**Kick-off: mobile manipulator for 300 mm wafer pods**

Our chip-plant customers still push pods between tools on carts. They want a driverless vehicle with a robot arm that fetches pods, carries them and sets them on the tools' load ports. We plan 200 a year, at a factory cost of at most 50,000 dollars each.

**Pods.** The vehicle carries four, each up to 10 kg. The top flange is 142 mm square and 6 mm thick, on a 106 mm neck (SEMI E47.1). The base has three grooves for locating pins (SEMI E57). A pod is 388 mm wide over its handles and 306 mm high. In transit it may see no more than 0.2 g of vibration.

**Load ports.** Their seats are 900 mm above the floor. The arm must set a pod down with its centre up to 1,000 mm from the vehicle's centreline. Customers also want to fit their own grippers, so the arm ends in an ISO 9409-1-50-4-M6 face.

**Vehicle.** Without the arm it measures at most 1,200 x 950 mm over everything that sticks out. Without pods it weighs at most 300 kg. It travels at 1 m/s fully laden, and stops within 0.5 m when someone steps into its path. Floors have dips of up to 5 mm, and it must not lose drive in them.

**Energy.** It runs 8 hours on a charge. The 48 V charging stations are already installed: two flat contacts, centred 76 and 106 mm above the floor.

**Cleanroom.** Surfaces are wiped wet every day. Cooling air must not blow particles at the pods, and no static charge may build up on whatever touches them.

Processes and suppliers are open.

## Design

**Four pods in 950 mm of width**

A full pod weighs 98 N, and four of them bring the vehicle to about 310 kg. The first question is where they stand. All four on one level means two abreast: 2 x 388, 20 between them and two rims of 19 make 834. The side lidars stand 78 proud of each flank, so the total is 990, over the limit. Instead I put one pod high and one low at each end of the vehicle. Their centres are 242.5 apart across the vehicle, so they overlap in plan by 145, and the body stays 670 wide.

The high pod stands on a cabinet, which I need anyway for an arm controller 451 tall. Its base is at 896.5, almost load-port height. The low pod's top is at 744, which leaves 103 under the shelf. The second end is the first turned by half a turn, so most panel drawings serve twice. That helps the cost.

The arm stands on a fixed column between the ends, with its mounting face at 1,315 and its shoulder at 1,496. A lifting column would add guides and a drive, and the arm covers the range without it: pod flanges are gripped at 738 on the low nests and at 1,200 on a load port.

**Keeping the drive wheels on the floor**

Two driven wheels and four casters on a rigid frame would leave a drive wheel hanging in a 5 mm dip. Sprung drive wheels would press no harder under four full pods than under none. So each drive wheel shares a rocker with one caster, and the other two casters are fixed to the chassis. The rocker swings ±2°, and wheel and caster are 385 apart, so it follows 385 x tan 2° = 13 mm.

The pivots sit 180 ahead of the wheels. Much nearer would give more grip, but with a pod at full stretch over that end the fixed casters would lift. As placed, the drive wheels carry about 36% of the weight. At a friction of 0.6 that is 270 x 9.81 x 0.36 x 0.6 = 572 N, or 46 N m at the 80 mm wheel radius, close to the two drives' rated 2 x 24. Two pivots and two fixed casters make four supports, so on a twisted floor a fixed caster can lift. The pivots stay loaded, because the centre of mass lies towards them.

Laden, 0.5 m/s² and 2% rolling drag ask about 216 N, or 9 N m a wheel. At 145 rpm the 160 mm wheels give 1.21 m/s. Rated torque brakes with 600 N, so from 1 m/s the vehicle needs 0.26 m, plus about 0.15 m for the safety chain to react.

The chassis is laser-cut plate and sawn bar of S235, welded. Neither needs dies at 200 a year, and steel takes welding without losing its strength.

**An arm that the budget allows**

A complete bought arm of this size would take more than half of the 50,000 dollars. I buy the precision parts instead (strain-wave reducers, frameless motors, bearings) and make the structure. One joint layout in three sizes serves all six axes.

The upper arm is 613 and the forearm 572, and a pod hangs 455 beyond the wrist. At a load port the wrist is at most 451 below the shoulder, so it reaches √(1185² − 451²) = 1,096, and the pod's centre 1,551.

- **Shoulder:** the motor's 3.9 N m x 101, at about 71% efficiency, gives 281 N m without end, and the reducer allows 433 at peak. A pod 1,000 out asks 98, and I estimate about 120 for arm and tool. At full level stretch the pod alone asks 98 x 1.64 = 161, and the estimated total is 308. That is over the lasting figure, so no pod may be held there.
- **Elbow:** 140 lasting and 204 peak, against an estimated 158 at full stretch.
- **Wrist 1:** the pod asks 98 x 0.455 = 45, and the tool about 6 more. That uses up its whole 51; lifting draws on the peak of 70.
- **Base and wrists 2 and 3:** with the fork level, gravity hardly loads them. The base has the shoulder's module, for acceleration.

The link tubes are turned 6061-T6. The upper one, 108 outside and 98.4 inside, sees 11 MPa along its plain length at the shoulder's peak torque. The joint housings branch sideways and are hollow, so they are sand cast in A356 round one core, then machined at the seats. Die-casting tools would not pay at 200 to 400 of a kind, and milling from solid wastes most of the block. The caps are moulded. Rubber bands cover the radial screws, and gaskets and shaft seals keep wiping liquid and grease where they belong.

A brake pin drops into a star on each rotor. The star sits in a friction clutch, so that it slips if it is caught at speed.

**Taking hold of a pod**

The fork slides under the top flange. Its slot is 112 wide for the 106 neck, and the pads have lips 8 high with a lead-in. The fork is 6.35 plate. At its front screws it carries 98 N x 190 mm = 18.6 N m on a net width of 99, which is 28 MPa. A finger on a self-locking worm motor turns down over the flange and stays there without power.

On the vehicle each pod stands on three pins. The nest floats on four rubber mounts against vibration, and a key locks the pod down. Pads and finger are static-dissipative acetal, and earth wires bond nests, deck and chassis to a drag strap.

**Column, cables and air**

The column is four posts of 38.1 x 4 square tube, 244 by 620 between centres. 308 N m across the narrow way puts 631 N in each post, about 1 MPa, so stiffness rules here. Four M10 bolts tie it through deck and spacers to the chassis.

Power and bus run through the hollow joint shafts. The tool's cable cannot: its twelve 3 mm lanes fill 85 mm², and a wrist tube with a 7 mm bore has 38. It runs outside, with one loop for each axis, and so follows every joint's full range.

The battery is 48 V, 50 Ah, low in the base. At an estimated mean draw of 259 W, 90% of 2,400 Wh lasts 8.3 h. Two copper bars at 76 and 106 meet the charger, and an ideal diode keeps them dead when undocked. A fan draws air down through the cabinets and blows it through a filter into the base, away from the pods.

**Building and servicing it**

The welded chassis gets its rockers, casters, battery and wiring while it is open. Then come top plate, skirts, deck, column, cabinets and nests. Joints are built on the bench and joined from the base outward, wrists 2 and 3 as a pair. For service the arm parts at the joints' outputs, the battery slides off a drawer connector, and a scanner slides out with one end skirt removed.

**Check against the brief**

- Four pods of 10 kg, pod interfaces and tool face: met, with four nests of three pins, 143 between the lips for the 142 flange, and four M6 on a 50 circle.
- Pod centre 1,000 from the centreline at a 900 port: reach met, 1,551 available. Lifting isn't shown: wrist 1 has no lasting margin, and the tool's 6 N m is a guess. The tool must be weighed, and lightened or wrist 1 enlarged if it asks more.
- Envelope: met, 1,084 x 826 over camera housings and side lidars, of 1,200 x 950.
- Mass: met by estimate, 270 kg of 300.
- Speed: met, 1.21 m/s for the 1 asked.
- Stop within 0.5 m: about 0.41 worked out from 1 m/s, to be tested. For this the drivers' torque-off must wait until the wheels stand, or the spring brakes must give the 600 N; neither is shown yet. From the full 1.21 m/s, laden, it would be about 0.56, so the travel speed has to be limited to 1 m/s.
- 5 mm dips: met, 13 mm.
- 8 hours: 8.3 by estimate, a thin margin, to be tested. Battery ageing of 4% uses it up, so a larger battery or a lower draw is needed.
- Charger: met, 48 V with contacts at 76 and 106.
- 0.2 g, wet wiping, particles and static: to be tested.
- 50,000 dollars: not costed; quotes have to be gathered and summed before release. The self-built arm, repeated halves, sand castings and laser-cut plate serve it.

Some weak spots stay open. Shoulder and elbow exceed their lasting torque at full level stretch, so the arm controller needs a reach limit under load. The tool cable bends tightly near the ends of the full turns, and is a wear part: its bending life must be worked out, and the turns shortened if it is too low. Serving a low nest leaves only about 4 mm between tool and wrist, and 7 between pod and column; if the arm's sag and tolerances add up to more, the adapter must be reshaped for the first, and the nests moved away from the column for the second. The shoulder cone seats on two faces at once, so its spigot must be shortened, and the tool dowel's hole in the adapter is nominally 6, so some will need easing until it is drawn at 6.03, with the play of the foot's 8.03.

design.py (build123d, millimetres) builds the pieces and their assembly, and ends with product, the parts list, where each made piece names the folder of its shop programs. Its other words: bodies: what moves as one, the first standing still; joins: how the copies of a body hold; joints: a tree, each at 0 in the pose drawn; stops: copies that meet at the end of a range; couples: gears, screws, belts and cables; rolls: how it runs on the floor; order: each copy with the way it comes from, and how far; show: about six seconds of the product at work; along: threaded on before the wire is fixed; carries: the load of its use; yearly: how many are made in a year; spec: the ratings, loads, sizes and flows of such a product; drives: what moves each axis; tools: tool points with their payload; harnesses: wires and cables with their ends, holds and runs, cut to length. Part 1 of 6:

FILE: design.py
"""Cleanroom mobile manipulator for 300 mm wafer pods: differential-drive base, body with four pod places, six-axis arm, fork.

Base and body repeat after half a turn about z: their panels are drawn once, in the vehicle's frame, for the half at -x.
A joint's pieces have z along its axis, from the housing's output face toward the cap, and x along the housing's branch.
"""
import math
from dataclasses import dataclass, replace
from functools import cache

from build123d import *


# ---------------------------------------------------------------- stock and standards
SHEET, HOOD_SHEET = 1.9, 0.91
PLATE_3, PLATE_5, PLATE_6, PLATE_10, PLATE_13, PLATE_19, PLATE_25 = 3.04, 4.76, 6.35, 9.53, 12.7, 19.05, 25.4
BOARD, PEG_D = 1.6, 3
PITCH = {3: 0.5, 4: 0.7, 5: 0.8, 6: 1, 8: 1.25, 10: 1.5}
CLEARANCE = {3: 3.4, 4: 4.5, 5: 5.5, 6: 6.6, 8: 9, 10: 11}
PLAY, TIGHT, LEAD = 0.04, 0.03, 0.5  # slip fit and press fit on the diameter; lead-in chamfer
WIDE_PLAY, PILOT_PLAY = 0.12, 0.02  # slip fit of two made pieces over 50 across; fit of the pilots that centre a joint's rotor in its reducer
DRAFT = 1
CLINCH_HOLE, STUD_HOLE = 5.4, 3.98  # self-clinching nut and stud M4
BUTTON_HOLE = 22.5  # IEC 60947-5-1

UP, DOWN, LEFT, RIGHT, NEAR, FAR = (0, 0, 1), (0, 0, -1), (-1, 0, 0), (1, 0, 0), (0, -1, 0), (0, 1, 0)
CUT = Mode.SUBTRACT
HALVES = [Rot(0, 0, 0), Rot(0, 0, 180)]


def spot(x, y, z, way=UP):
    """A place whose z points along way; on a wall its y points up."""
    return Plane((x, y, z), x_dir=RIGHT if way in (UP, DOWN) else Vector(UP).cross(Vector(way)), z_dir=way).location


def circle_of(count, radius, z, way=UP, start=0):
    return [Rot(0, 0, start + 360 * k / count) * spot(radius, 0, z, way) for k in range(count)]


def corners_of(dx, dy, z=0, way=UP):
    return [spot(i * dx / 2, j * dy / 2, z, way) for i in (-1, 1) for j in (-1, 1)]


def each(frames, places):
    return [frame * place for frame in frames for place in places]


# ---------------------------------------------------------------- arm
ARM_Z = 1315
SHOULDER_HEIGHT, UPPER_ARM, FOREARM, WRIST_OFFSET, WRIST_HEIGHT, FLANGE_REACH = 181, 613, 572, 174, 120, 117
UPPER_ARM_OFFSET, FOREARM_OFFSET = 176, 39
HEADING, ELEVATION, FOLD, TOOL_HEADING = 210, 15.5, 88.5, 90
FOREARM_LEAN = 90 + ELEVATION - FOLD
GAP, CAST_WALL, CAP_WALL, CAP_SLANT, GASKET, GASKET_FREE, BAND_RUBBER = 1, 4, 2.5, 17, 1, 1.5, 1.25
BULKHEAD, BEARING_WIDTH, SHIELD, SHIELD_PILOT, SHIELD_HUB, PRELOAD, BOARD_POST, WEB = 10, 7, 3, 2, 7, 0.6, 18, 3
WASHER, LINING, WAVE, TUBE_BEARING, GEAR_SCREWS, OUTPUT_SCREWS = 0.91, 0.5, 1.5, 4, 12, 16
ENCODER_GAP, ENCODER_DISC, TRACK_PITCH = 1.3, 1.5, 3.6  # iC-MU: a package 0.9 high and 0.4 of air; master and nonius track


@dataclass(frozen=True)
class Coupling:
    """A spigot in a socket, held by radial screws under a rubber band."""
    r: float
    spigot: float
    band: float
    screw: int
    count: int

    @property
    def plug(self):
        return self.spigot - 0.05

    @property
    def depth(self):
        return self.band + 1

    @property
    def screws(self):
        return circle_of(self.count, self.r - 1.3, -self.band / 2, RIGHT, 180 / self.count)


@dataclass(frozen=True)
class Joint:
    """One size of joint module. All from gear_d on is"""
    name: str
    coupling: Coupling
    axis: float  # height of the branch
    branch: float
    top: float
    gear_d: float
    gear_circle: float
    output_d: float
    output_circle: float
    spline_d: float
    gear_from: float
    gear_to: float
    stator_d: float
    rotor_d: float
    motor_length: float
    shaft_d: float
    circlip: tuple  # the groove's diameter (DIN 471), the ring's thickness
    seal: tuple  # DIN 3760: shaft, bore, width
    tube_d: float
    tube_bearing_d: float
    pole: float  # of the encoders' master track, which has 64
    cap_post: float
    pegs: tuple  # of the drive board's angled sockets

    r = property(lambda j: j.coupling.r)
    screw = property(lambda j: j.coupling.screw)
    bearing_d = property(lambda j: j.shaft_d + 12)
    bearing_seat = property(lambda j: j.bearing_d + 0.02)  # H7: both outer rings slide in
    shaft_bore = property(lambda j: j.tube_bearing_d - 1)
    head_r = property(lambda j: 32 * j.pole / math.pi - TRACK_PITCH / 2)
    encoder_d = property(lambda j: round(2 * j.head_r + 2 * TRACK_PITCH + 0.5))
    bearing_z = property(lambda j: j.gear_to + BULKHEAD - BEARING_WIDTH - 1)
    motor_z = property(lambda j: j.gear_to + BULKHEAD + 1)
    shield_z = property(lambda j: j.motor_z + j.motor_length + 3)
    rear_z = property(lambda j: j.shield_z - SHIELD_PILOT)
    clutch_z = property(lambda j: j.shield_z + SHIELD_HUB + 0.4)
    star_z = property(lambda j: j.clutch_z + WASHER + LINING)
    spring_z = property(lambda j: j.star_z + SHEET + LINING + WASHER)
    circlip_z = property(lambda j: j.spring_z + WAVE + WASHER)
    board_z = property(lambda j: j.shield_z + SHIELD + BOARD_POST)
    board_r = property(lambda j: j.r - 5.5)
    shaft_top = property(lambda j: j.board_z - ENCODER_GAP - ENCODER_DISC)
    tube_bearing_z = property(lambda j: j.shaft_top - TUBE_BEARING - 0.2)
    ring_z = property(lambda j: j.board_z + BOARD + ENCODER_GAP)
    ring_screw = property(lambda j: Rot(0, 0, 145) * spot(j.tube_d / 2 + 3.5, 0, j.ring_z + 6, RIGHT))
    tube_top = property(lambda j: j.ring_z + 9)
    boss_z = property(lambda j: j.board_z + BOARD + j.cap_post)
    rim = property(lambda j: Pos(0, 0, j.axis + 0.72 * j.r) * Rot(0, -CAP_SLANT, 0))
    mouth = property(lambda j: Pos(j.branch, 0, j.axis) * Rot(0, 90, 0))
    brake = property(lambda j: Rot(0, 0, 120) * Pos(j.shaft_d / 2 + 19, 0, j.shield_z + SHIELD))
    lead = property(lambda j: Rot(0, 0, 205) * Pos(j.rotor_d / 2 + 6.5, 0, j.motor_z + j.motor_length))
    gear_screws = property(lambda j: circle_of(GEAR_SCREWS, j.gear_circle / 2, j.gear_from, DOWN, 180 / GEAR_SCREWS))
    output_screws = property(lambda j: circle_of(OUTPUT_SCREWS, j.output_circle / 2, -WEB, DOWN))

    def posts(self, z):
        return circle_of(3, self.r - 10, z, UP, 60)


LARGE = Joint("Large", Coupling(74, 68, 13, 5, 8), axis=82, branch=UPPER_ARM_OFFSET - 83, top=174, gear_d=142, gear_circle=132, output_d=110, output_circle=100,
              spline_d=84, gear_from=12, gear_to=36, stator_d=115, rotor_d=72, motor_length=43, shaft_d=30,
              circlip=(27.6, 1.2), seal=(26, 34, 4), tube_d=17, tube_bearing_d=23, pole=1.5, cap_post=45, pegs=((37, 0),))
MEDIUM = Joint("Medium", Coupling(58, 53, 11, 4, 12), axis=64, branch=72, top=135, gear_d=110, gear_circle=102, output_d=85, output_circle=75,
               spline_d=64, gear_from=10, gear_to=29, stator_d=76, rotor_d=46, motor_length=30, shaft_d=25,
               circlip=(22.9, 1.2), seal=(22, 28, 4), tube_d=12, tube_bearing_d=18, pole=1.5, cap_post=25, pegs=((33.5, 0),))
SMALL = Joint("Small", Coupling(45, 40.5, 8, 3, 12), axis=56, branch=WRIST_HEIGHT - 57, top=114, gear_d=80, gear_circle=74, output_d=60, output_circle=54,
              spline_d=44, gear_from=8, gear_to=23, stator_d=60, rotor_d=35, motor_length=20, shaft_d=20,
              circlip=(18, 1.2), seal=(17, 23, 3), tube_d=10, tube_bearing_d=15, pole=1.28, cap_post=20, pegs=((25.5, 0), (5, -27)))
SMALL_LONG = replace(SMALL, branch=WRIST_OFFSET - FOREARM_OFFSET - SMALL.axis - GAP)
ELBOW_COUPLING = Coupling(50, 45, 11, 4, 12)
ELBOW_DROP, ELBOW_REACH = UPPER_ARM_OFFSET - FOREARM_OFFSET - MEDIUM.axis, 74
ELBOW_MOUTHS = Pos(0, 0, -GAP), Pos(ELBOW_REACH, 0, -ELBOW_DROP) * Rot(0, 90, 0)
BRAKE_SCREWS, BRAKE_PIN, BRAKE_STROKE, LEAD_HOLE = [Pos(-2, y, 2) for y in (-11, 11)], spot(0, 0, 6.8, LEFT), 3.5, 7
FOOT_D, FOOT_CIRCLE, FOOT_FLANGE, FOOT_HEIGHT = 190, 170, 12, SHOULDER_HEIGHT - LARGE.axis - GAP
FOOT_SCREWS, FOOT_PINS = circle_of(4, FOOT_CIRCLE / 2, FOOT_FLANGE, UP, 45), circle_of(2, FOOT_CIRCLE / 2, FOOT_FLANGE)
FOOT_PIN_FIT, FOOT_SLOT = 8.03, 10  # two ISO 2338 dowels: one in a reamed hole, the other in a slot that points at it
CONE_LENGTH, CONE_SPIGOT_D, CONE_SPIGOT = 45, 99, 44
UPPER_TUBE_D, UPPER_TUBE_BORE, UPPER_TUBE_END = 107.95, 98.4, UPPER_ARM - LARGE.branch - MEDIUM.branch
FORE_TUBE_D, FORE_TUBE_BORE, FORE_TUBE_END = 85, 75, FOREARM - ELBOW_REACH - SMALL.branch
UPPER_BANDS, FORE_BANDS, BAND_WALL = (CONE_LENGTH + CONE_SPIGOT / 4, 370), (86, 360), 4
CONE_SCREWS = circle_of(12, UPPER_TUBE_D / 2 - 0.3, UPPER_BANDS[0], RIGHT, 15)
NUT_RING_PLAY = 0.3  # bonded into a tube's bore as it is drawn
DRESS_WIDTH, DRESS_THICK, DRESS_LIFT = 36, 3, {UPPER_TUBE_D: 28, FORE_TUBE_D: 30}  # the flat tool cable, and its distance from each tube
CONDUIT_D, SPIRAL_D = 19, 14  # a ribbon crumples in a full turn, so its lanes run loose there: in corrugated conduit at the base, in spiral wrap at shoulder and wrists
DRESS_SPREAD = 30  # from a bundle clamp to where the lanes lie bonded side by side
STRAP_WIDTH, STRAP_THICK, STRAP_GRIP, HOLDER_FOOT, HOLDER_WIDTH, EYE_WALL, EYE_LENGTH = 5, 1.5, 0.2, 1, 14, 2.5, 10
SLEEVE_LENGTH, FORCE_SENSOR = 28, 18
TOOL_FLANGE = FLANGE_REACH - SMALL.axis - GAP - SLEEVE_LENGTH - FORCE_SENSOR
SENSOR_SCREWS, FLANGE_SCREWS = circle_of(4, 28, 4 - SLEEVE_LENGTH), circle_of(4, 38, -6.5)
TOOL_CIRCLE, TOOL_PILOT, TOOL_FACE_D = 50, 31.5, 63  # ISO 9409-1-50-4-M6


def hung(joint, angle):
    """From one joint's frame to that of the next, which hangs on it by its branch."""
    return Rot(0, 0, angle) * Pos(0, 0, -GAP) * joint.mouth.inverse()


FOOT = Pos(0, 0, ARM_Z)
J1 = FOOT * Pos(0, 0, FOOT_HEIGHT + GAP) * Rot(0, 0, HEADING - 90)
J2 = J1 * LARGE.mouth * Pos(0, 0, GAP) * Rot(0, 0, 90 + ELEVATION)
J3 = J2 * Pos(UPPER_ARM, 0, LARGE.axis - MEDIUM.axis) * Rot(0, 0, 180)
ELBOW = J3 * Rot(0, 0, 180 - FOLD)
J4 = ELBOW * Pos(FOREARM, 0, SMALL.axis - ELBOW_DROP) * Rot(0, 180, 0)
J5 = J4 * hung(SMALL_LONG, FOREARM_LEAN)
J6 = J5 * hung(SMALL, HEADING + 90 - TOOL_HEADING)
UPPER, FORE = J2 * LARGE.mouth, ELBOW * ELBOW_MOUTHS[1]
SLEEVE = J6 * Pos(0, 0, -GAP)
TOOL_FACE = J6 * Pos(0, 0, SMALL.axis - FLANGE_REACH) * Rot(180, 0, 0)
ON_FLANGE = Rot(0, 90, 0)  # the tool face in the tool's frame, where x points ahead and z up
TOOL = TOOL_FACE * ON_FLANGE.inverse()
JOINTS = {LARGE: [J1, J2], MEDIUM: [J3], SMALL: [J4, J5, J6]}
MOUTHS = {LARGE: [FOOT * Pos(0, 0, FOOT_HEIGHT), J1 * LARGE.mouth, UPPER],  # the sockets of the joints' outputs, then a tube's
          MEDIUM: [ELBOW * ELBOW_MOUTHS[0], J3 * MEDIUM.mouth],
          SMALL: [J5 * SMALL_LONG.mouth, J6 * SMALL.mouth, SLEEVE, J4 * SMALL.mouth]}
OUTPUTS = {j: each(mouths[:-1], [Pos(0, 0, GAP)]) for j, mouths in MOUTHS.items()}
BANDS = {UPPER_TUBE_D: [UPPER * Pos(0, 0, z) * Rot(0, 0, turn) for z, turn in zip(UPPER_BANDS, (190, 220))], FORE_TUBE_D: [FORE * Pos(0, 0, z) for z in FORE_BANDS]}


@dataclass(frozen=True)
class Holder:
    """A saddle that is strapped to a joint, with an eye for the tool cable. The eye stands on x, and the cable passes along its z."""
    body: str
    on: str
    strap: Location
    r: float
    bore: float
    lift: float  # of the eye's middle, over the joint's face
    shift: float  # and beside the strap
    swivel: float  # from the strap's way round toward its axis

    eye = property(lambda h: Pos(h.r + h.lift, 0, h.shift) * Rot(h.swivel - 90, 0, 0))


# One on each link between two joints, so that each loop winds round one axis only; neighbouring eyes pass each other on tracks of their own
HOLDERS = {
    "Shoulder cable holder": Holder("shoulder", "Large band-2", MOUTHS[LARGE][1] * Pos(0, 0, -LARGE.coupling.band / 2) * Rot(0, 0, -75), LARGE.r, CONDUIT_D, 17, -10, -50),
    "Upper arm cable holder": Holder("upper arm", "Large housing-2", J2 * Pos(0, 0, (STRAP_WIDTH + GAP) / 2) * Rot(0, 0, 150), LARGE.r, SPIRAL_D, 11, 21, 220),
    "Wrist 1 cable holder": Holder("wrist 1", "Long small housing-1", J5 * Pos(0, 0, STRAP_WIDTH / 2 + GAP) * Rot(0, 0, 190), SMALL.r, SPIRAL_D, 14, 23, -40),
    "Wrist 2 cable holder": Holder("wrist 2", "Small band-2", MOUTHS[SMALL][1] * Pos(0, 0, -SMALL.coupling.band / 2) * Rot(0, 0, -60), SMALL.r, SPIRAL_D, 14, -6, 160)}

# ---------------------------------------------------------------- tool
NECK_Y, HEAD_Y, ADAPTER_X, HEAD_X, HOOD_X, FORK_X = 55, 85, 156, 223, 366, 446
ADAPTER_Z, ADAPTER_FLOOR, FORK_Z, HOOD_POST = -37, 4, 25, 65
FORK_TOP = FORK_Z + PLATE_6
HOOD_TOP = FORK_TOP + HOOD_POST + HOOD_SHEET
DRESS_ENTRY, DRESS_GRIP, BUNDLE_GRIP = spot(0, 38, 78, LEFT), DRESS_THICK - 0.3, SPIRAL_D - 0.5
POD_FLANGE, POD_FLANGE_THICK, POD_NECK_WIDTH = 142, 6, 106  # SEMI E47.1
GRIP_X, SLOT_Y, PAD, PAD_LIP, PAD_LEAD, PAD_SEAT = 338, POD_NECK_WIDTH / 2 + 3, 4, 8, 3, POD_FLANGE / 2 + 0.5
HEADROOM, HANDLE_X, HANDLE_Z = 33, 138, -12  # the fork enters with 7 to spare above and below; the pod's handle passes into the adapter
WORM_BOX, WORM_CAN, WORM_SHAFT, WORM_FLAT, WORM_THREADS = (-10, 26, 22, 16), 50, 6, 2.5, [Pos(14, y) for y in (-6.5, 6.5)]
FINGER, FINGER_THICK, FINGER_Z = 34, 6, PLATE_6 + 1
HOLD_DOWN = spot(GRIP_X - 22, -FINGER_Z - FINGER_THICK / 2, FORK_TOP + PAD + POD_FLANGE_THICK + FINGER + 0.2, FAR)
CHEEK_SCREWS = [spot(x, HOLD_DOWN.position.Y + PLATE_6 / 2, FORK_Z, DOWN) for x in (218, 252)]
TOOL_SCREWS, TOOL_PIN = circle_of(4, TOOL_CIRCLE / 2, 10, UP, 45), Pos(TOOL_CIRCLE / 2, 0, 10)
FORK_SCREWS = [Pos(x, y, FORK_TOP) for x in (8, ADAPTER_X - 8) for y in (9 - NECK_Y, NECK_Y - 9)]
HOOD_POSTS = [Pos(x, y, FORK_TOP) for x, y in ((30, -30), (195, -40), (245, -66), (245, 66))]
PADS, PAD_SCREWS = each([Pos(GRIP_X, 0, FORK_TOP)], HALVES), [Pos(x, SLOT_Y + 7, PAD) for x in (-45, 45)]
TOOL_CAMERA, TOOL_SONAR = Pos(95, 0, ADAPTER_Z + ADAPTER_FLOOR), spot(ADAPTER_X, 0, 5, RIGHT)
PRESENCE, AMPLIFIER, TOOL_HUB = spot(ADAPTER_X + 7.5, 63, FORK_Z, DOWN) * Rot(0, 0, 90), spot(0, -27, 74, LEFT), Pos(165, 12, FORK_TOP)
PRESENCE_LEAD, AMPLIFIER_HOLE = Pos(PRESENCE.position.X, 45, FORK_Z), spot(0, -36, 44, LEFT)
FORK_EARTH = Pos(168, -34, FORK_TOP) * HALVES[1]
HOOD_HOLES = [(10, spot(62, NECK_Y, 70, FAR)), (5, spot(100, NECK_Y, 45, FAR))]

# ---------------------------------------------------------------- base
BASE_X, BASE_Y, BASE_R, SKIRT_SEAM, END_SEAM = 470, 305, 75, 300, 214
FLOOR_Z, BASE_TOP = 50, 207
SKIRT_TOP = BASE_TOP - PLATE_5
WAIST_X, WAIST_Y, WAIST_R, WAIST_LIGHT_Z = 350, 235, 40, 236
WAIST_LIGHTS, LIGHT_LENGTH, LIGHT_HEIGHT = (-172, -5, 162), 141, 16
WHEEL_D, WHEEL_WIDTH, TRACK, TYRE = 160, 44, 540, 10
WALL_Y, BRIDGE_Y, SPACER_Y, CROSS_X = 130, 225, 205, 55
# The pivots lie near enough to the drive wheels for these to grip at their rated torque, and ahead of the centre of mass with a pod at full reach.
ROCKER_Y, PIVOT_X, PIVOT_Z, PIVOT_D, HUB_D, BUSH_D, BUSH_FLANGE = 200, 180, 105, 20, 38, 24, 2
ROCKER_SWING, STOP_REACH, STOP_LENGTH = 2, 60, 20
ROCKER_EDGE = FLOOR_Z + PLATE_19 + STOP_REACH * math.tan(math.radians(ROCKER_SWING))
ROCKER_STOPS = [Pos(PIVOT_X + end * (STOP_REACH - STOP_LENGTH / 2), side * (ROCKER_Y + PLATE_13 / 2), FLOOR_Z) for side in (-1, 1) for end in (-1, 1)]
PIVOT_TIP_D, PIVOT_HEAD_D, END_PLAY, LUG_ROOM = 12, 26, 0.3, 2
PIVOT_SHOULDER = WALL_Y + PLATE_6
HUB_FROM, HUB_TO = PIVOT_SHOULDER + BUSH_FLANGE + END_PLAY / 2, 220
PIVOT_HEAD = HUB_TO + BUSH_FLANGE + END_PLAY / 2
LUG_Y = PIVOT_HEAD + LUG_ROOM
LUG_SCREWS = [spot(x, FLOOR_Z - PLATE_6 - PIVOT_Z, LUG_Y + PLATE_13 / 2, NEAR) for x in (-24, 24)]
CASTER_X, CASTER_Y, CASTER_HEIGHT, CASTER_D, CASTER_TRAIL = 385, 208, 100, 75, 25
CASTERS = [Pos(x, y, 0) for x in (CASTER_X, -CASTER_X) for y in (-CASTER_Y, CASTER_Y)]
CASTER_SCREWS = corners_of(60, 60, CASTER_HEIGHT - 4, DOWN)
AXLES = [spot(0, 0, WHEEL_D / 2, way) for way in (NEAR, FAR)]
PIVOTS = [spot(PIVOT_X, 0, PIVOT_Z, way) for way in (NEAR, FAR)]
GEAR_D, WHEEL_SEAT = 70, 266
DRIVE_SCREWS, WHEEL_SCREWS = circle_of(4, 44, ROCKER_Y + PLATE_13, UP, 45), circle_of(5, 20, WHEEL_SEAT + 8)
SCANNER_SHIM, SCANNER_SLOT = 0.91, 78
SCANNER, SCANNER_SCREWS = Pos(-400, -232, SKIRT_TOP - SCANNER_SHIM), circle_of(2, 46, SCANNER_SHIM + PLATE_5, UP, 135)
SCANNER_WAY = SCANNER * Rot(0, 0, 225)  # with the end skirt off, a scanner slides out along x
END_TABS, CORNER_FEET = [(-BASE_X, y, RIGHT) for y in (-190, 190)], [(-325, -BASE_Y, FAR), (-325, BASE_Y, NEAR)]  # so held, an end slides off under the scanner
SEAM_STRIPS = [spot(SHEET - BASE_X, y, 122, RIGHT) for y in (-END_SEAM, END_SEAM)]
SIDE_TABS = [(-272, -BASE_Y, FAR)]
SIDE_FEET = [(x, -BASE_Y, FAR) for x in (-240, 240)]
WAIST_SIDE_TABS, WAIST_END_TABS = [(x, -WAIST_Y, FAR) for x in (-190, 190)], [(-WAIST_X, y, RIGHT) for y in (-150, 150)]
TAB_WIDTH, TAB_REACH, TAB_HOLE = 30, 24, 16
POCKET_X, POCKET_TOP, POCKET_BOTTOM, POCKET_Z, POCKET_DEPTH = 168, 218, 140, 142, 36
POCKET_FACE = Pos(0, -BASE_Y, POCKET_Z) * Rot(math.degrees(math.atan2(BASE_TOP - POCKET_Z, POCKET_DEPTH)), 0, 0)
BASE_START, BASE_STOP = POCKET_FACE * Pos(128, 40), POCKET_FACE * Pos(176, 40)
POCKET_FLANGE, POCKET_STUDS = 2.5, [spot(POCKET_X + side * x, -BASE_Y, z, FAR) for side in (-1, 1) for x, z in ((88, 140), (114, 182))]
GRIP_FROM, GRIP_TO, GRIP_Z, GRIP_DEPTH = -242, 44, 183, 7.5
WINDOW_Y, WINDOW_Z, DOCK_Z, DOCK_TOP_Y, DOCK_FOOT_Y = 163, 158, 125, 127, 176
CONTACTS = [spot(SHEET - BASE_X, 0, z, LEFT) * half for z, half in zip((106, 76), HALVES)]
TERMINAL, TERMINAL_POST = spot(-28, 0, 0, DOWN), 16  # the charging current and the ring terminal's clamping pass through metal only
TERMINALS = each(CONTACTS, [TERMINAL])
DOCK_PANEL, DOCK_MARGIN, DOCK_BRACKET_Y = 5, 12, 160
DOCK_BACK = SHEET + DOCK_PANEL - BASE_X
CONTACT_SCREWS = [spot(x, 0, -DOCK_PANEL, DOWN) for x in (-55, 55)]
DOCK_SCREWS = [spot(SHEET - BASE_X, y, z, LEFT) for y in (-150, 150) for z in (108, 128)]
DOCK_FEET = [Pos(DOCK_BACK + 19, y, FLOOR_Z + PLATE_3) for y in (-115, -35, 35, 115)]
BASE_CAMERA = spot(SHEET + 3 - BASE_X, 0, 178, RIGHT)
CAMERA_BACK, CAMERA_THREADS = 26, [spot(x, 0, 0, DOWN) for x in (-22.5, 22.5)]
SONARS = [spot(x, -WAIST_Y, WAIST_LIGHT_Z, NEAR) for x in (-266, 258)]
BATTERY, BATTERY_SIZE = Pos(CROSS_X + PLATE_6 + 185, 0, FLOOR_Z), (354, 244, 130)
BATTERY_SOCKET, SOCKET_SCREWS, SOCKET_BACK = spot(CROSS_X + PLATE_6, 0, 127.5, RIGHT), [Pos(0, y, 3) for y in (-40, 40)], 22
MAIN_SWITCH, MAIN_SWITCH_D = spot(BASE_X - 6, 0, 88, RIGHT), 56  # the battery's own, in an opening of the blind panel
POWER_BOARD, POWER_BOARD_SIZE, SHORT_POST = Pos(-262, 0, FLOOR_Z), (100, 130), 10
CONTACTOR, CONVERTER = Pos(-385, -65, FLOOR_Z), Pos(-385, 62, FLOOR_Z)
WHEEL_DRIVERS = [Pos(-215, y, FLOOR_Z) for y in (-205, 205)]
BUMPER_HEIGHT, BUMPER_DEPTH = 16, 11
BUMPER_Z, BUMPER_SEAM, RAIL_DEPTH, RAIL_LIP, RAIL_MOUTH, RAIL_ROOM = FLOOR_Z - BUMPER_HEIGHT / 2, 130, 9, 2, 5, (3, 9)
BUMPER_LEAD = spot(-190, RAIL_LIP + RAIL_ROOM[0] - 0.3 - BASE_Y, BUMPER_Z, FAR)
RAIL_TABS = [Pos(0, 0, FLOOR_Z - PLATE_6) * Rot(0, 0, angle) * Pos(x, RAIL_DEPTH - edge) for angle, edge, xs in (  # y points inward
    (0, BASE_Y, (-155, -282)), (-90, BASE_X, (-75, 75)), (180, BASE_Y, (-106, 106, 282))) for x in xs]
RAIL_SCREW = spot(0, 14, -PLATE_5, DOWN)

# ---------------------------------------------------------------- body
BODY_X, BODY_Y, CABINET_R, DECK_R, CABINET_Y = 500, 335, 90, 45, -112
DECK_Z, NEST_POST, DAMPER = 279, 120, 15
DECK_TOP, DECK_MIDDLE = DECK_Z + PLATE_10, DECK_Z + PLATE_10 / 2
COVER_TOP = DECK_TOP + NEST_POST + PLATE_3
RIM_WIDTH, CORNER_LIGHT = PLATE_19, 12
SHELF_Z, SHELF_Y, SHELF_FLOOR, SHELF_RIM, SHELF_WALL, SHELF_POST = 847, 80, PLATE_5, 41.275, 15.875, 18
SHELF_RIM_Z = SHELF_Z + SHELF_FLOOR
SHELF_TOP, SHELF_BOSS, SHELF_LIGHT_Z = SHELF_RIM_Z + SHELF_RIM, SHELF_RIM_Z + SHELF_POST, SHELF_RIM_Z + LIGHT_HEIGHT / 2
ROOF_MIDDLE = SHELF_Z - PLATE_13 / 2
COLUMN_X, COLUMN_Y, COLUMN_TOP, COLUMN_R, NOTCH_Y = 143, 329, 1305, 35, 165
TUBE, TUBE_WALL, VENT = 38.1, 4, 3.5
POST_X, POST_Y = COLUMN_X - SHEET - TUBE / 2, COLUMN_Y - TUBE / 2
FRAME_FOOT, FRAME_TOP, MID_RAIL_Z, RUNG_Z = DECK_TOP + PLATE_25, ARM_Z - PLATE_19 - PLATE_25, 872, 650
FASCIA_Y, FASCIA_BEVEL, TRACK_R, TRACK_DEPTH = 348, 38, 83, 13
LIDAR_Z, START_Z, STOP_Z, TRACK_TOP = 406, 865, 944, 931
SCREEN, SCREEN_SIZE = spot(0, -FASCIA_Y, 1144, NEAR), (172, 108)
GAUGE, GAUGE_SIZE = spot(20, -FASCIA_Y, 1054, NEAR), (46, 21)
SIDE_LIDAR, COLUMN_START, COLUMN_STOP = (spot(0, TRACK_DEPTH - FASCIA_Y, z, NEAR) for z in (LIDAR_Z, START_Z, STOP_Z))
LIDAR_SCREWS, SCREEN_SCREWS = circle_of(2, 45, -6, DOWN), corners_of(188, 90, COLUMN_Y - FASCIA_Y - 2, DOWN)
FASCIA_ROWS = (456, 825, 972, 1246)
FASCIA_SCREWS = [spot(x, -COLUMN_Y - 5, z, NEAR) for x in (-POST_X, POST_X) for z in FASCIA_ROWS]
FASCIA_FEET = [spot(x, -COLUMN_Y - 5, DECK_MIDDLE, NEAR) for x in (-81, 81)]
SHELL_FEET = [spot(x, -BODY_Y, DECK_MIDDLE, NEAR) for x in (-390, -166)] + [spot(x, BODY_Y, DECK_MIDDLE, FAR) for x in (-390, -166)]
SHELL_HEADS = [spot(x, -BODY_Y, ROOF_MIDDLE, NEAR) for x in (-390, -166)]
WALL_HEADS, WALL_TABS = [spot(x, CABINET_Y, ROOF_MIDDLE, FAR) for x in (-450, -190)], [(x, CABINET_Y, NEAR) for x in (-460, -180)]
ROOF_SCREWS = [Pos(x, y, SHELF_Z + SHELF_FLOOR) for x, y in ((-370, -298), (-180, -298), (-455, -135), (-180, -135))]
SHELF_SCREWS = [spot(-COLUMN_X - SHELF_FLOOR, y, MID_RAIL_Z, LEFT) for y in (-180, -70, 30)]
PANEL_SCREWS = [spot(-COLUMN_X, y, 440, LEFT) for y in (-POST_Y, POST_Y)]
DOOR_FROM, DOOR_TO, DOOR_Z, DOOR_TOP, DOOR_GAP = -398, -165, 340, 782, 1.5
DOOR_X = (DOOR_FROM + DOOR_TO) / 2
HINGE, LOCK, PULL, PULL_SIZE = spot(DOOR_X, -BODY_Y, DOOR_Z, NEAR), spot(DOOR_X, -BODY_Y, 749, NEAR), spot(DOOR_X, -BODY_Y, 695, NEAR), (91, 44)
LOCK_SCREW = spot(0, 0, -16.1, DOWN)
DOOR_STOPS, DOOR_STOP_SIZE = [spot(x, SHEET - BODY_Y, (DOOR_Z + DOOR_TOP) / 2 + 15, FAR) for x in (DOOR_FROM, DOOR_TO)], (22, 410)
NOSE, NOSE_SIZE = spot(-BODY_X, 36, 343, LEFT), (148, 84, 42)
NOSE_FLOOR, NOSE_WALL, NOSE_SCREWS = 12, 2.5, [spot(x, 0, -SHEET, DOWN) for x in (-61, 61)]
CAMERAS = [BASE_CAMERA * spot(0, 0, CAMERA_BACK, DOWN), NOSE * Pos(0, 0, NOSE_FLOOR)]
CAMERA_SCREWS = [camera * thread * Pos(0, 0, wall) for camera, wall in zip(CAMERAS, (SHEET, NOSE_WALL)) for thread in CAMERA_THREADS]
HANDSHAKE, HANDSHAKE_SIZE = spot(-BODY_X, -143, 326, LEFT), (58, 54)
PIT_SENSOR, PIT_D, PIT_TIP_D, PIT_HEIGHT = spot(-394, 307, DECK_Z, DOWN), 46, 36, 35
RADIO, RADIO_D, RADIO_HEIGHT, RADIO_STUB = spot(-335, 272, DECK_Z, DOWN), 70, 44, (13, 13)
PIT_LENS, PIT_LEAD = Pos(-15, 0, 22) * Rot(0, -70, 0), PIT_SENSOR * Pos(0, 6)  # its fan passes over the base, and meets the floor across all wheel tracks, 730 ahead of the casters
NEST_X, NEST_SIZE = -315, (322, 367)
NEST_FEET = [Pos(NEST_X, (SHELF_Y - BODY_Y) / 2, SHELF_BOSS), Pos(NEST_X, 115, COVER_TOP)]
NESTS = each(each(HALVES, NEST_FEET), [Pos(0, 0, DAMPER)])
DAMPERS, SEAT_SENSOR = corners_of(220, 240), Pos(0, 0, PLATE_5)
NEST_PINS, PIN_D, PIN_HEIGHT, PIN_STUD = [Pos(x, y, PLATE_5) for x, y in ((80, -115), (80, 115), (-120, 0))], 12, 13, 11  # SEMI E57
POD_LIFT, POD_HEIGHT, POD_NECK, POD_TOP, POD_LEDGE = PLATE_5 + 7, 264, 278, 306, 3
POD_BACK, POD_SIDE, POD_RIB_Y, POD_FLOOR, POD_WALL, POD_PANEL = 168, 165, 98, 14, 3, (-104, 86)
POD_COLLAR, POD_DOOR, POD_LIP, POD_FRONT, POD_FRAME_Y, POD_FRAME_TOP, POD_FRAME_RIBS = 124, 136, 142, 165, 182, 287, (40, 100, 165, 225)
POD_WAFERS, POD_PITCH, POD_FIRST_SLOT = 25, 9, 31
POD_GRIP, POD_HANDLE_Y, POD_RAIL, POD_CAP = (-38, 20), 194, (42, 86), (204, 220)
POD_LOCK, POD_SLOT = Pos(28, 0, 0), (33, 14)  # the pod's centre retaining feature, SEMI E47.1
KEY_SIZE, KEY_NECK, KEY_Z, KEY_HEAD, KEY_BEVEL = (20, 5), 4.8, POD_LIFT + POD_LEDGE + 0.3, 2.4, 1.8
KEY_HUB, KEY_HUB_TOP, KEY_BORE, KEY_SEAT, KEY_PIN, KEY_PIN_D = 12, 11, WORM_SHAFT + 0.1, 7, spot(0, 0, 3.5, NEAR), 2
RIM_PAD = spot(RIM_WIDTH - BODY_X, NEST_FEET[1].position.Y, COVER_TOP + 14.5, RIGHT)
SHELF_LIGHTS = [spot(-256, -BODY_Y, SHELF_LIGHT_Z, NEAR), spot(-BODY_X, -92, SHELF_LIGHT_Z, LEFT), spot(-275, SHELF_Y, SHELF_LIGHT_Z, FAR)]
SHELF_LIGHT, SHELF_BEVEL, RIM_BEVEL = 152, 10, 4
ARM_PLATE_X, HEAD_BAR_X = 128, 114
ARM_PLATE_SCREWS = [Pos(-HEAD_BAR_X, y, ARM_Z) for y in (-115, 0, 115)]
PEDESTAL_X, PEDESTAL_Y, PEDESTAL_POST, PEDESTAL_WALL = 124, 150, 60, 2
PEDESTAL_R, PEDESTAL_EDGE, PEDESTAL_DRAFT, PEDESTAL_GAP = 28, 12, 3, 0.8
COVER_POSTS, HATCH_POSTS = ([Pos(x, side * y) for x in (-85, 85) for y in (60, 115)] for side in (-1, 1))
PEDESTAL_POSTS, HATCH_X = COVER_POSTS + HATCH_POSTS, FOOT_D / 2 + 0.7
IO_BOARD_SIZE = (70, 130)
IO_BOARDS = [Pos(-250, 0, BASE_TOP), Pos(NEST_X, 115, DECK_TOP)]
ARM_CONTROLLER, ARM_CONTROLLER_SIZE = Pos(-330, -228, DECK_TOP), (168, 150, 451)
RACK_Y, RACK_Z = 150, 500
RACK_TABS, RACK_HEADS, RACK_TOP = [(x, RACK_Y, FAR) for x in (215, 405)], [(x, RACK_Y + SHEET, NEAR) for x in (350, 415)], SHELF_Z - PLATE_13
COMPUTER, SAFETY, SWITCH = (spot(x, RACK_Y + SHEET, RACK_Z + rise, FAR) for x, rise in ((220, 95), (322, 50), (414, 65)))
FAN, GYRO = Pos(0, -200, DECK_TOP), Pos(0, -190, BASE_TOP)

SHELF_HOLE, EARTH_STRAP = Pos(-200, -190, 0), spot(-150, 0, FLOOR_Z - PLATE_6 - 2, DOWN)
# Air is drawn in under the upper nests, down through both cabinets and under the column's panels to the fan, which blows it through its filter into the base.
AIR_INLETS, AIR_INLET = [Pos(NEST_X + 24 * k, -216) * Rot(0, 0, 90) for k in range(-3, 4)], (120, 10)
DECK_HOLE, GLAND_SIZE, GLAND_THICK = (180, 230), (100, 268), 8
GLAND_Z, GLAND_SCREWS = DECK_TOP + GLAND_THICK / 2, [Pos(45, y, GLAND_THICK / 2) for y in (-124, 124)]
GLANDS = {"arm": (-76, 8), "bus": (-30, 14), "data": (10, 11), "safety": (55, 19), "earth": (100, 3.7)}  # y and bore
NEST_EARTH, EARTH_HOLE = spot(55, -50, 0, DOWN), Pos(100, -50)
EARTHS = {"chassis": Pos(-150, 105, FLOOR_Z), "deck": Pos(-30, 190, DECK_TOP) * Rot(0, 0, -90), "fork": TOOL * FORK_EARTH}  # screws on masked spots, with x the way their wire leaves
for n, half in enumerate(HALVES):
    for k, place in enumerate((Pos(-400, 5, DECK_TOP), Pos(-240, 10, DECK_TOP) * Rot(0, 0, 90)), 2 * n):
        EARTHS |= {f"nest {k + 1}": NESTS[k] * NEST_EARTH, f"deck {k + 1}": half * place}
DECK_EARTHS = [name for name in EARTHS if name.startswith("deck")]
DRESS_EXIT, DRESS_AIM, DRESS_SLOT = spot(-40, PEDESTAL_Y, 22, FAR), 27, (56, CONDUIT_D + 9)
JUNCTION = FOOT * Pos(DRESS_EXIT.position.X, 130, 0)


# ---------------------------------------------------------------- sockets of bought units, and cable tie mounts
def row_of(first, step, way, *plugs):
    return [(plug, spot(*(Vector(first) + Vector(step) * k), way)) for k, plug in enumerate(plugs)]


SOCKET_HEIGHT = 3
SOCKET_SIZES = {"drawer": (20, 48), "XT30": (13, 8), "XT60": (18, 10), "Mega-Fit": (20, 15), "Mini-Fit": (12, 12), "Micro-Fit": (10, 9), "M12": (14, 14), "RJ45": (16, 15),
                "USB-A": (15, 7), "SMA": (8, 8), "JST": (12, 6), "ferrule": (30, 12)}
SOCKETS = {
    "Battery": row_of((-BATTERY_SIZE[0] / 2 - SOCKET_HEIGHT, 0, BATTERY_SOCKET.position.Z - FLOOR_Z), (0, 0, 0), LEFT, "drawer"),
    "Contactor": row_of((10, 8, 65), (-20, -22, 0), UP, "ferrule", "Micro-Fit 2"),
    "Converter": row_of((18, 30, 39), (0, 0, 0), UP, "Mini-Fit 2x2"),
    "Wheel driver": row_of((-52, 0, 39), (33, 0, 0), UP, "Micro-Fit 2x2", "XT30", "Mega-Fit 2x3", "Micro-Fit 2x2") + row_of((-35, 26, 39), (0, 0, 0), UP, "JST XH 3"),
    "Filter fan": row_of((-40, 63, 40), (0, 0, 0), FAR, "Micro-Fit 2"),
    "Gyro": row_of((0, 21, 12), (0, 0, 0), FAR, "Micro-Fit 2x2"),
    "Arm controller": row_of((87, -56, 70), (0, 28, 0), RIGHT, "M12 12", "RJ45", "M12 8", "Mini-Fit 2x2", "XT60"),
    "Computer": [*row_of((-16, -98, 20), (0, 0, 34), NEAR, "Micro-Fit 2x2", "USB-A", "USB-A", "RJ45"), *row_of((16, -98, 20), (0, 0, 34), NEAR, "SMA", "SMA", "USB-A", "USB-A")],
    "Safety controller": [(plug, spot(x, -53, z, NEAR)) for plug, x, z in (("pluggable 3.81 20", -10, 60), ("pluggable 3.81 24", 31, 60), ("Micro-Fit 2x2", 10, 18),
                                                                           ("pluggable 3.81 16", -31, 86), ("pluggable 3.81 12", -31, 27), ("pluggable 3.81 18", 10, 80))],
    "Network switch": [*row_of((-10, -68, 20), (0, 0, 27), NEAR, "Micro-Fit 2", "RJ45", "RJ45", "RJ45"), *row_of((10, -68, 20), (0, 0, 27), NEAR, "RJ45", "RJ45", "RJ45")],
    "Tool hub": row_of((-28, -17, 18), (0, 17, 0), LEFT, "JST GH 6", "JST GH 3", "JST GH 3") + row_of((28, 12, 42), (0, -20, 0), RIGHT, "JST GH 3", "JST GH 4")}
SCANNER_SOCKETS = row_of((43, -12, -26), (0, 30, 0), RIGHT, "M12 4", "M12 8")
ACROSS = Rot(0, 0, 90)
TIES = {  # the copy that a mount is stuck on, its place with x along the bundle, and the bundle's thickness
    "bridge": ("Bridge-1", spot(-POST_X, -70, SKIRT_TOP - PLATE_19, DOWN), 17),
    **{f"sill {name}": ("Frame sill-2", Pos(POST_X, y, FRAME_FOOT), d) for name, y, d in (("supply", 158, 10), ("base data", 181, 13), ("base safety", 229, 20), ("safety", 252, 18), ("data", 275, 12))},
    "sill arm": ("Frame sill-1", Pos(-POST_X, -150, FRAME_FOOT), 6),
    **{f"{rail} {name}": (f"{rail} rail-1", spot(TUBE / 2 - POST_X, y, z, RIGHT) * ACROSS, 6)
       for rail, name, y, z in (("Shelf", "arm", 0, MID_RAIL_Z), ("Shelf", "tool", 130, MID_RAIL_Z), ("Top", "arm", 0, FRAME_TOP - TUBE / 2))}}
for n, half in enumerate(HALVES, 1):
    TIES |= {f"{name} {n}": (copy, half * place, d) for name, copy, place, d in (
        *[(f"rung {name}", f"Frame rung-{2 * n - 1}", spot(x, TUBE / 2 - POST_Y, RUNG_Z, FAR) * ACROSS, d) for name, x, d in (("io", -50, 4), ("safety", 0, 8), ("data", 50, 6))],
        ("waist scanner", "Top plate-1", Pos(-175, -135, BASE_TOP), 11), ("waist data", "Top plate-1", Pos(-175, -170, BASE_TOP), 6), ("waist stop", "Top plate-1", Pos(110, -140, BASE_TOP), 9),
        ("edge", "Top plate-1", spot(-240, -245, SKIRT_TOP, DOWN) * Rot(0, 0, 45), 4),
        ("deck", "Deck plate-1", Pos(-345, -40, DECK_TOP) * ACROSS, 8), ("wall", f"Cabinet wall-{n}", spot(-205, CABINET_Y - SHEET, 730, NEAR) * ACROSS, 7),
        ("sill camera", f"Frame sill-{n}", Pos(-POST_X, 30, FRAME_FOOT), 7), ("sill pit", f"Frame sill-{n}", Pos(-POST_X, 260, FRAME_FOOT), 5))}
ARM_TIES = {"shoulder side": ("Large housing-2", J2 * Rot(0, 0, 125) * spot(LARGE.r, 0, 110, RIGHT) * ACROSS, SPIRAL_D),
            "shoulder cap": ("Large cap-2", J2 * Pos(0, 0, LARGE.top) * Rot(0, 0, -30), SPIRAL_D)}
TIES |= ARM_TIES


# ================================================================ features
def outline(*corners):
    """A sketch through corners (x, y), or (x, y, radius) where they are rounded."""
    with BuildSketch() as sketch:
        Polygon(*[c[:2] for c in corners], align=None)
        for x, y, *radius in corners:
            if radius and radius[0]:
                fillet(sketch.vertices().sort_by_distance((x, y, 0))[0], radius[0])
    return sketch.sketch


def rectangle(x0, x1, y0, y1, radius=0):
    return outline((x0, y0, radius), (x1, y0, radius), (x1, y1, radius), (x0, y1, radius))


def centred(width, height, radius=0):
    return rectangle(-width / 2, width / 2, -height / 2, height / 2, radius)


def oblong(length, width):
    with BuildSketch() as sketch:
        SlotOverall(length, width)
    return sketch.sketch


def hexagon(flats):
    with BuildSketch() as sketch:
        RegularPolygon(flats / 2, 6, major_radius=False)
    return sketch.sketch


def strip(thickness, *path):
    """The section of a bent sheet: one face runs through path, the metal lies to its left."""
    points = [Vector(p[:2]) for p in path]
    ways = [(b - a).normalized() for a, b in zip(points, points[1:])]
    other = []
    for corner, point, before, after in zip(path, points, [ways[0], *ways], [*ways, ways[-1]]):
        inner = point + Vector(UP).cross(before + after) * (thickness / (1 + before.dot(after)))
        other.append((inner.X, inner.Y, *[r - math.copysign(thickness, before.cross(after).Z) for r in corner[2:]]))
    return outline(*path, *other[::-1])


SIDE_VIEW, END_VIEW = [Plane.XZ.location], [Plane.YZ.location]  # sketches in x, z with heights along -y; in y, z with heights along x
HERE = [Location()]


def prism(sketch, low, high, places=HERE, mode=Mode.ADD):
    for place in places:
        extrude(place * Pos(0, 0, low) * sketch, high - low, dir=Plane(place).z_dir, mode=mode)

def disc(d, low, high, places=HERE, mode=Mode.ADD):
    with Locations(*each(places, [Pos(0, 0, (low + high) / 2)])):
        Cylinder(d / 2, high - low, mode=mode)


def revolved(sketch, places=HERE, mode=Mode.ADD):
    with BuildPart() as body:
        revolve(Plane.XZ * sketch, Axis.Z)
    with Locations(*places):
        add(body.part, mode=mode)


def turned(*profile, places=HERE, mode=Mode.ADD):
    """A body of revolution through (r, z), or (r, z, chamfer)."""
    points = []
    for before, (r, z, *size), after in zip([profile[-1], *profile], profile, [*profile[1:], profile[0]]):
        corner = Vector(r, z)
        points += [corner + (Vector(p[:2]) - corner).normalized() * size[0] for p in (before, after)] if size else [corner]
    revolved(outline(*[(p.X, p.Y) for p in points]), places, mode)


def clear(places, size, depth):
    disc(CLEARANCE[size], -depth, 0, places, CUT)


def sunk(places, size, depth):
    """Clearance holes with the countersink of ISO 10642."""
    r, head = CLEARANCE[size] / 2, 1.12 * size
    turned((0, 1.5), (head + 1.5, 1.5), (r, r - head), (r, -depth), (0, -depth), places=places, mode=CUT)


def tapped(places, size, depth):
    """Blind threads to depth under each place; the tap drill runs on by three pitches."""
    r, floor = round(size - PITCH[size], 1) / 2, -depth - 3 * PITCH[size]
    turned((0, 0), (size / 2, 0), (size / 2, -depth), (r, -depth), (r, floor), (0, floor - 0.6 * r), places=places, mode=CUT)


def tapped_through(places, size, depth):
    disc(size, -depth, 0, places, CUT)


def tab_holes(tabs, z, way=UP):
    return [spot(x + TAB_HOLE * inward[0], y + TAB_HOLE * inward[1], z, way) for x, y, inward in tabs]


def fold_tabs(tabs, z, wall):
    """Tabs folded inward at height z, between reliefs, from a wall that runs on UP or DOWN."""
    root = 2 * SHEET + 1
    for x, y, inward in tabs:
        place = [Plane((x, y, z), x_dir=inward, z_dir=Vector(inward).cross(Vector(wall))).location]
        prism(rectangle(-1, SHEET + 1, -1, root), -TAB_WIDTH / 2 - 2, TAB_WIDTH / 2 + 2, place, CUT)
        prism(strip(SHEET, (0, root), (0, 0, 2 * SHEET), (TAB_REACH, 0)), -TAB_WIDTH / 2, TAB_WIDTH / 2, place)


def socket(c, mouth):
    turned((0, 1), (c.spigot + LEAD + 1, 1), (c.spigot, -LEAD), (c.spigot, -c.depth), (0, -c.depth), places=[mouth], mode=CUT)
    revolved(rectangle(c.r - 1, c.r + 1, -c.band, 1), [mouth], CUT)


# ================================================================ standard parts
def make_screw(standard, d, length):
    with BuildPart() as screw:
        head = {"ISO4762": [(d / 2, 0), (r := {3: 2.75, 4: 3.5, 5: 4.25, 6: 5, 8: 6.5, 10: 8}[d], 0), (r, d, d / 10), (0, d)],
                "ISO7380": [(d / 2, 0), (0.95 * d, 0), (0.95 * d, 0.1 * d), (0.75 * d, 0.35 * d), (0.4 * d, 0.55 * d), (0, 0.55 * d)],
                "ISO7380-2": [(d / 2, 0), (1.1 * d, 0), (1.1 * d, 0.2 * d), (0.85 * d, 0.2 * d), (0.4 * d, 0.55 * d), (0, 0.55 * d)],
                "ISO10642": [(d / 2, -0.62 * d), (1.12 * d, 0), (0, 0)]}[standard]
        turned((0, -length), (d / 2, -length), *head)
        key = ({3: 2.5, 4: 3, 5: 4, 6: 5, 8: 6, 10: 8} if standard == "ISO4762" else {3: 2, 4: 2.5, 5: 3, 6: 4, 8: 5})[d]
        prism(hexagon(key), head[-1][1] - 0.4 * d, head[-1][1], mode=CUT)
    return screw.part


def make_post(d, length, stud):
    """Hexagon spacer with a stud below and a thread above."""
    with BuildPart() as post:
        prism(hexagon({3: 5.5, 4: 7, 5: 8, 6: 13}[d]), 0, length)
        disc(d, -stud, 0)
        disc(d, length - 2.5 * d, length, mode=CUT)
    return post.part


def make_set_screw(d, length):
    with BuildPart() as screw:
        turned((0, -length), (d / 2, -length, 0.35), (d / 2, 0), (0, 0))
        prism(hexagon(d / 2), -d / 2, 0, mode=CUT)
    return screw.part


def make_clinch_nut():
    with BuildPart() as nut:
        turned((2, -0.9), (CLINCH_HOLE / 2, -0.9), (CLINCH_HOLE / 2, 0), (3.95, 0), (3.95, 2), (2, 2))
    return nut.part


def make_nut(d, flats, height):
    with BuildPart() as nut:
        prism(hexagon(flats), 0, height)
        disc(d, 0, height, mode=CUT)
    return nut.part


def make_ring(outside, bore, low, high):
    with BuildPart() as ring:
        revolved(rectangle(bore / 2, outside / 2, low, high))
    return ring.part


def make_flat(sketch, low, high):
    with BuildPart() as flat:
        prism(sketch, low, high)
    return flat.part


# ================================================================ joint modules
@cache
def housing_skin(j, beyond=0):
    """Barrel and branch with the blend between them; beyond lengthens the three ends."""
    neck = j.r - 4
    with BuildPart() as skin:
        disc(2 * j.r, -beyond, j.top + beyond, [Rot(0, 0, 180)])
        turned((0, -j.branch), (neck, -j.branch), (j.r, -j.coupling.band), (j.r, beyond), (0, beyond), places=[j.mouth])
        fillet([e for e in skin.edges() if e.geom_type == GeomType.BSPLINE], 2.5)
    return skin.part


@cache
def housing_core(j, beyond=1):
    """The room that the sand core leaves, under size where a seat is machined."""
    inside, floor, seat = j.r - CAST_WALL, j.gear_to + BULKHEAD, j.stator_d / 2
    throat = j.coupling.spigot - 3
    with BuildPart() as branch:
        turned((0, -j.branch), (throat - 1.5, -j.branch), (throat, -j.coupling.depth), (throat, beyond), (0, beyond), places=[j.mouth])
        turned((0, 0), (j.r, 0), (j.r, floor - 1), (inside - 1, floor + 1), (seat + CAST_WALL + 1, floor + 1), (seat + CAST_WALL + 1, j.top), (0, j.top), mode=CUT, places=[Rot(0, 0, 180)])
    with BuildPart() as core:
        revolved(outline((0, -beyond), (j.gear_d / 2 - 2, -beyond), (j.gear_d / 2 - 2, j.gear_to - 1.5, 3), (j.shaft_d / 2 + 2, j.gear_to - 1.5),
                         (j.shaft_d / 2 + 2, floor - 1), (seat - 3, floor - 1, 1.5), (seat - 3, j.shield_z + 2), (seat + CAST_WALL, j.shield_z + 2),
                         (seat + CAST_WALL, floor, 2), (inside, floor, 2), (inside, j.top + beyond), (0, j.top + beyond)), [Rot(0, 0, 180)])
        add(branch.part)
        prism(rectangle(seat + 1, j.r + 3, -5, 5), floor - 1, j.shield_z + 2, circle_of(3, 0, 0, UP, 60), CUT)
    return core.part


def make_housing(j):  # as cast: the twelve screws of its reducer go in by twice their diameter or more
    with BuildPart() as housing:
        add(housing_skin(j))
        disc(4 * j.r, 0, 2 * j.r, [j.rim], CUT)
        add(housing_core(j), mode=CUT)
        mouth, gear, stator, bearing = j.r - 2.5, j.gear_d / 2, j.stator_d / 2, j.bearing_seat / 2
        turned((0, 0), (mouth, 0), (mouth, WEB + 1), (gear, WEB + 1), (gear, j.gear_to), (0, j.gear_to), mode=CUT)
        turned((0, 0), (bearing - 2, 0), (bearing - 2, j.bearing_z), (bearing, j.bearing_z), (bearing, j.motor_z, LEAD), (stator, j.motor_z),
               (stator, j.shield_z, LEAD), (j.board_r + 0.7, j.shield_z), (j.board_r + 0.7, j.shield_z + 3), (0, j.shield_z + 3), mode=CUT)
        socket(j.coupling, j.mouth)
        sunk(each([j.mouth], j.coupling.screws), j.screw, 7)
        tapped_through(each(j.gear_screws, [Pos(0, 0, j.gear_from - j.gear_to)]), j.screw, BULKHEAD + 6)
        tapped(j.posts(j.shield_z), 3, 7)
    return housing.part


def cap_body(j, wall=0):
    """The cap's outside, or with a wall its inside, before it is cut off on the slant."""
    r, low, shoulder = j.r - wall, j.axis + 0.3 * j.r, j.axis + 1.06 * j.r - 0.4 * wall
    with BuildPart() as body:
        revolved(outline((0, low), (r + 0.1, low), (r - 0.018 * j.r, shoulder, 6 - wall), (j.r - 10 - 0.4 * wall, j.top - wall, 6 - wall), (0, j.top - wall)))
        well, floor = 3.2 + 0.6 * wall, j.boss_z + CAP_WALL - wall
        turned((0, floor), (well, floor), (well + 0.4, j.top + 1), (0, j.top + 1), places=j.posts(0), mode=CUT)
    return body.part


def cap_holes(j, mode=CUT):
    turned((0, j.boss_z), (1.7, j.boss_z), (1.75, j.boss_z + CAP_WALL), (0, j.boss_z + CAP_WALL), places=j.posts(0), mode=mode)


def make_cap(j):
    with BuildPart() as cap:
        add(cap_body(j))
        add(cap_body(j, CAP_WALL), mode=CUT)
        disc(4 * j.r, -j.r, GASKET, [j.rim], CUT)
        cap_holes(j)
    return cap.part


def make_gasket(j):
    """Closed-cell foam at its free thickness; the cap, seated on its posts, squeezes it by a third."""
    with BuildPart() as gasket:
        with BuildSketch():
            for r, mode in ((j.r - 0.3, Mode.ADD), (j.r - CAST_WALL, CUT)):
                Ellipse(r / math.cos(math.radians(CAP_SLANT)), r, mode=mode)
        extrude(amount=GASKET_FREE)
    return gasket.part


def make_output_flange(j):
    c, end = j.coupling, -GAP - j.coupling.depth
    spigot, pilot, rim = c.plug, (j.spline_d - PLAY) / 2, c.spigot - 2 * j.screw
    tube, seal, seal_z = (j.tube_d + 1) / 2, j.seal[1] / 2, WEB + 2 - j.seal[2]
    with BuildPart() as flange:
        turned((tube, -WEB, 0.3), (rim, -WEB), (rim, end), (spigot, end, LEAD), (spigot, WEB, LEAD), (pilot, WEB), (pilot, WEB + 2, LEAD), (seal, WEB + 2, LEAD), (seal, seal_z), (tube, seal_z, 0.3))
        clear(j.output_screws, j.screw, 2 * WEB)
        tapped_through(each([Pos(0, 0, -GAP)], c.screws), j.screw, c.r - rim)
    return flange.part


def make_shaft_seal(j):
    """Its lip runs on the rotor shaft's nose, and keeps the reducer's grease from brake, encoders and board."""
    shaft, bore, width = j.seal[0] / 2, (j.seal[1] + TIGHT) / 2, j.seal[2]
    with BuildPart() as seal:
        turned((shaft + 0.6, 0), (bore, 0, 0.3), (bore, width), (bore - 0.8, width), (bore - 0.8, 1), (shaft + 1.4, 1), (shaft + 0.8, width - 0.4), (shaft, width - 0.4), (shaft, width - 1),
               places=[Pos(0, 0, WEB + 2 - width)])
    return seal.part


def make_gear_ring(j):
    """Hat-shaped flexspline with the outer ring of the crossed-roller bearing."""
    with BuildPart() as ring:
        wall = j.spline_d / 2 - 0.3
        turned((j.output_d / 2 + 0.03, j.gear_from), ((j.gear_d - PILOT_PLAY) / 2, j.gear_from), ((j.gear_d - PILOT_PLAY) / 2, j.gear_to, LEAD), (wall - 1, j.gear_to),
               (wall - 1, WEB + 3), (wall, WEB + 3), (wall, j.gear_to - 2), (j.output_d / 2 + 0.03, j.gear_to - 2))
        clear(j.gear_screws, j.screw, j.gear_to)
    return ring.part


def make_gear_output(j):
    """Circular spline with the inner ring of the crossed-roller bearing."""
    with BuildPart() as spline:
        revolved(rectangle(j.spline_d / 2, j.output_d / 2, WEB, j.gear_to - 2.1))
        tapped_through(j.output_screws, j.screw, 18)
    return spline.part


def make_rotor_shaft(j, grinding=0):
    r, top, bore, pocket = j.shaft_d / 2, j.shaft_top, j.shaft_bore / 2, (j.tube_bearing_d + PILOT_PLAY) / 2
    nose, cam, seat, rotor, end = j.seal[0] / 2 + grinding, r - 1 + TIGHT / 2, r + 0.005 + grinding, r + 1.5 - PLAY / 2, r - 0.5 - PLAY / 2
    tip, collar = WEB + 2.5 - j.seal[2], j.motor_z + 2
    with BuildPart() as shaft:
        turned((bore, tip), (nose, tip, LEAD), (nose, WEB + 4), (cam, WEB + 4, 0.2), (cam, WEB + 14), (seat, WEB + 14, 0.3), (seat, j.bearing_z + BEARING_WIDTH), (r + 1.5, j.bearing_z + BEARING_WIDTH),
               (r + 1.5, j.motor_z), (r + 2.4, j.motor_z), (r + 2.4, collar), (rotor, collar), (rotor, j.rear_z, 0.3), (seat, j.rear_z), (seat, j.clutch_z),
               (end, j.clutch_z), (end, top, 0.3), (pocket, top, 0.3), (pocket, j.tube_bearing_z), (bore, j.tube_bearing_z))
        revolved(rectangle(j.circlip[0] / 2, r, j.circlip_z - 0.1, j.circlip_z + j.circlip[1]), mode=CUT)
        prism(rectangle(r - 1.5, r + 1, -r, r), j.clutch_z, top, HALVES, CUT)
    return shaft.part


def make_cable_tube(j):
    """Pressed into the output flange; its far end runs in a bearing in the rotor shaft, and carries the output's encoder ring against a shoulder."""
    r, seat, bore = (j.tube_d - PILOT_PLAY) / 2, (j.tube_d + 1 + TIGHT) / 2, j.tube_d / 2 - 1.5
    end, web = (j.tube_d - 1 - PILOT_PLAY) / 2, WEB + 2 - j.seal[2]
    with BuildPart() as tube:
        turned((bore, -WEB - 1.5, LEAD), (r + 1.7, -WEB - 1.5), (r + 1.7, -WEB), (seat, -WEB), (seat, web, 0.3), (r, web), (r, j.ring_z), (end, j.ring_z), (end, j.tube_top, 0.3), (bore, j.tube_top, 0.3))
    return tube.part


def make_end_shield(j):
    z, seat, pilot, floor = j.shield_z, j.bearing_seat / 2, (j.stator_d - PILOT_PLAY) / 2, j.rear_z + BEARING_WIDTH + PRELOAD
    with BuildPart() as shield:
        turned((seat, j.rear_z, LEAD), (pilot, j.rear_z, LEAD), (pilot, z), (j.board_r, z), (j.board_r, z + SHIELD), (seat + 3, z + SHIELD),
               (seat + 3, z + SHIELD_HUB, LEAD), (seat - 2.5, z + SHIELD_HUB), (seat - 2.5, floor), (seat, floor))
        clear(j.posts(z + SHIELD), 3, SHIELD)
        tapped_through(each([j.brake], BRAKE_SCREWS), 3, 8)
        disc(LEAD_HOLE, 0, 10, [j.lead], CUT)
    return shield.part


def make_preload_washer(j):  # a wave washer as fitted, its waves left out
    return make_ring(j.bearing_d - 0.4, j.bearing_d - 5, j.rear_z + BEARING_WIDTH, j.rear_z + BEARING_WIDTH + PRELOAD)


def make_brake_star(j):
    """Its two dry linings are clamped between keyed washers: it holds 1.8 times the joint's rated torque, and slips when the pin catches it at speed."""
    r = j.shaft_d / 2
    with BuildPart() as star:
        with BuildSketch():
            Circle(r + 4)
            with PolarLocations(r + 5, 6, 30):
                Rectangle(6, 5)
            Circle(r - 0.4, mode=CUT)
        extrude(amount=SHEET)
    return star.part


def make_brake_washer(j):
    r = j.shaft_d / 2
    with BuildPart() as washer:
        disc(2 * r + 8, 0, WASHER)
        with BuildSketch():
            Circle(r - 0.4)
            Rectangle(2 * r - 2.8, 2 * r, mode=Mode.INTERSECT)
        extrude(amount=WASHER, mode=CUT)
    return washer.part


def make_brake_lining(j):
    return make_ring(j.shaft_d + 8, j.shaft_d, 0, LINING)


def make_brake_spring(j):  # a nested wave spring as fitted, its waves left out
    return make_ring(j.shaft_d + 8, j.shaft_d - 0.7, j.spring_z, j.spring_z + WAVE)


def make_circlip(j):
    """A spiral ring, which has no lugs to unbalance the rotor. It takes the brake spring's force, and sets its fitted height."""
    groove, thickness = j.circlip
    return make_ring(groove + 5, groove, j.circlip_z, j.circlip_z + thickness)


def brake_washers(j):
    return each(JOINTS[j], [Pos(0, 0, z) for z in (j.clutch_z, j.spring_z - WASHER, j.spring_z + WAVE)])


def brake_linings(j):
    return each(JOINTS[j], [Pos(0, 0, z) for z in (j.star_z - LINING, j.star_z + SHEET)])
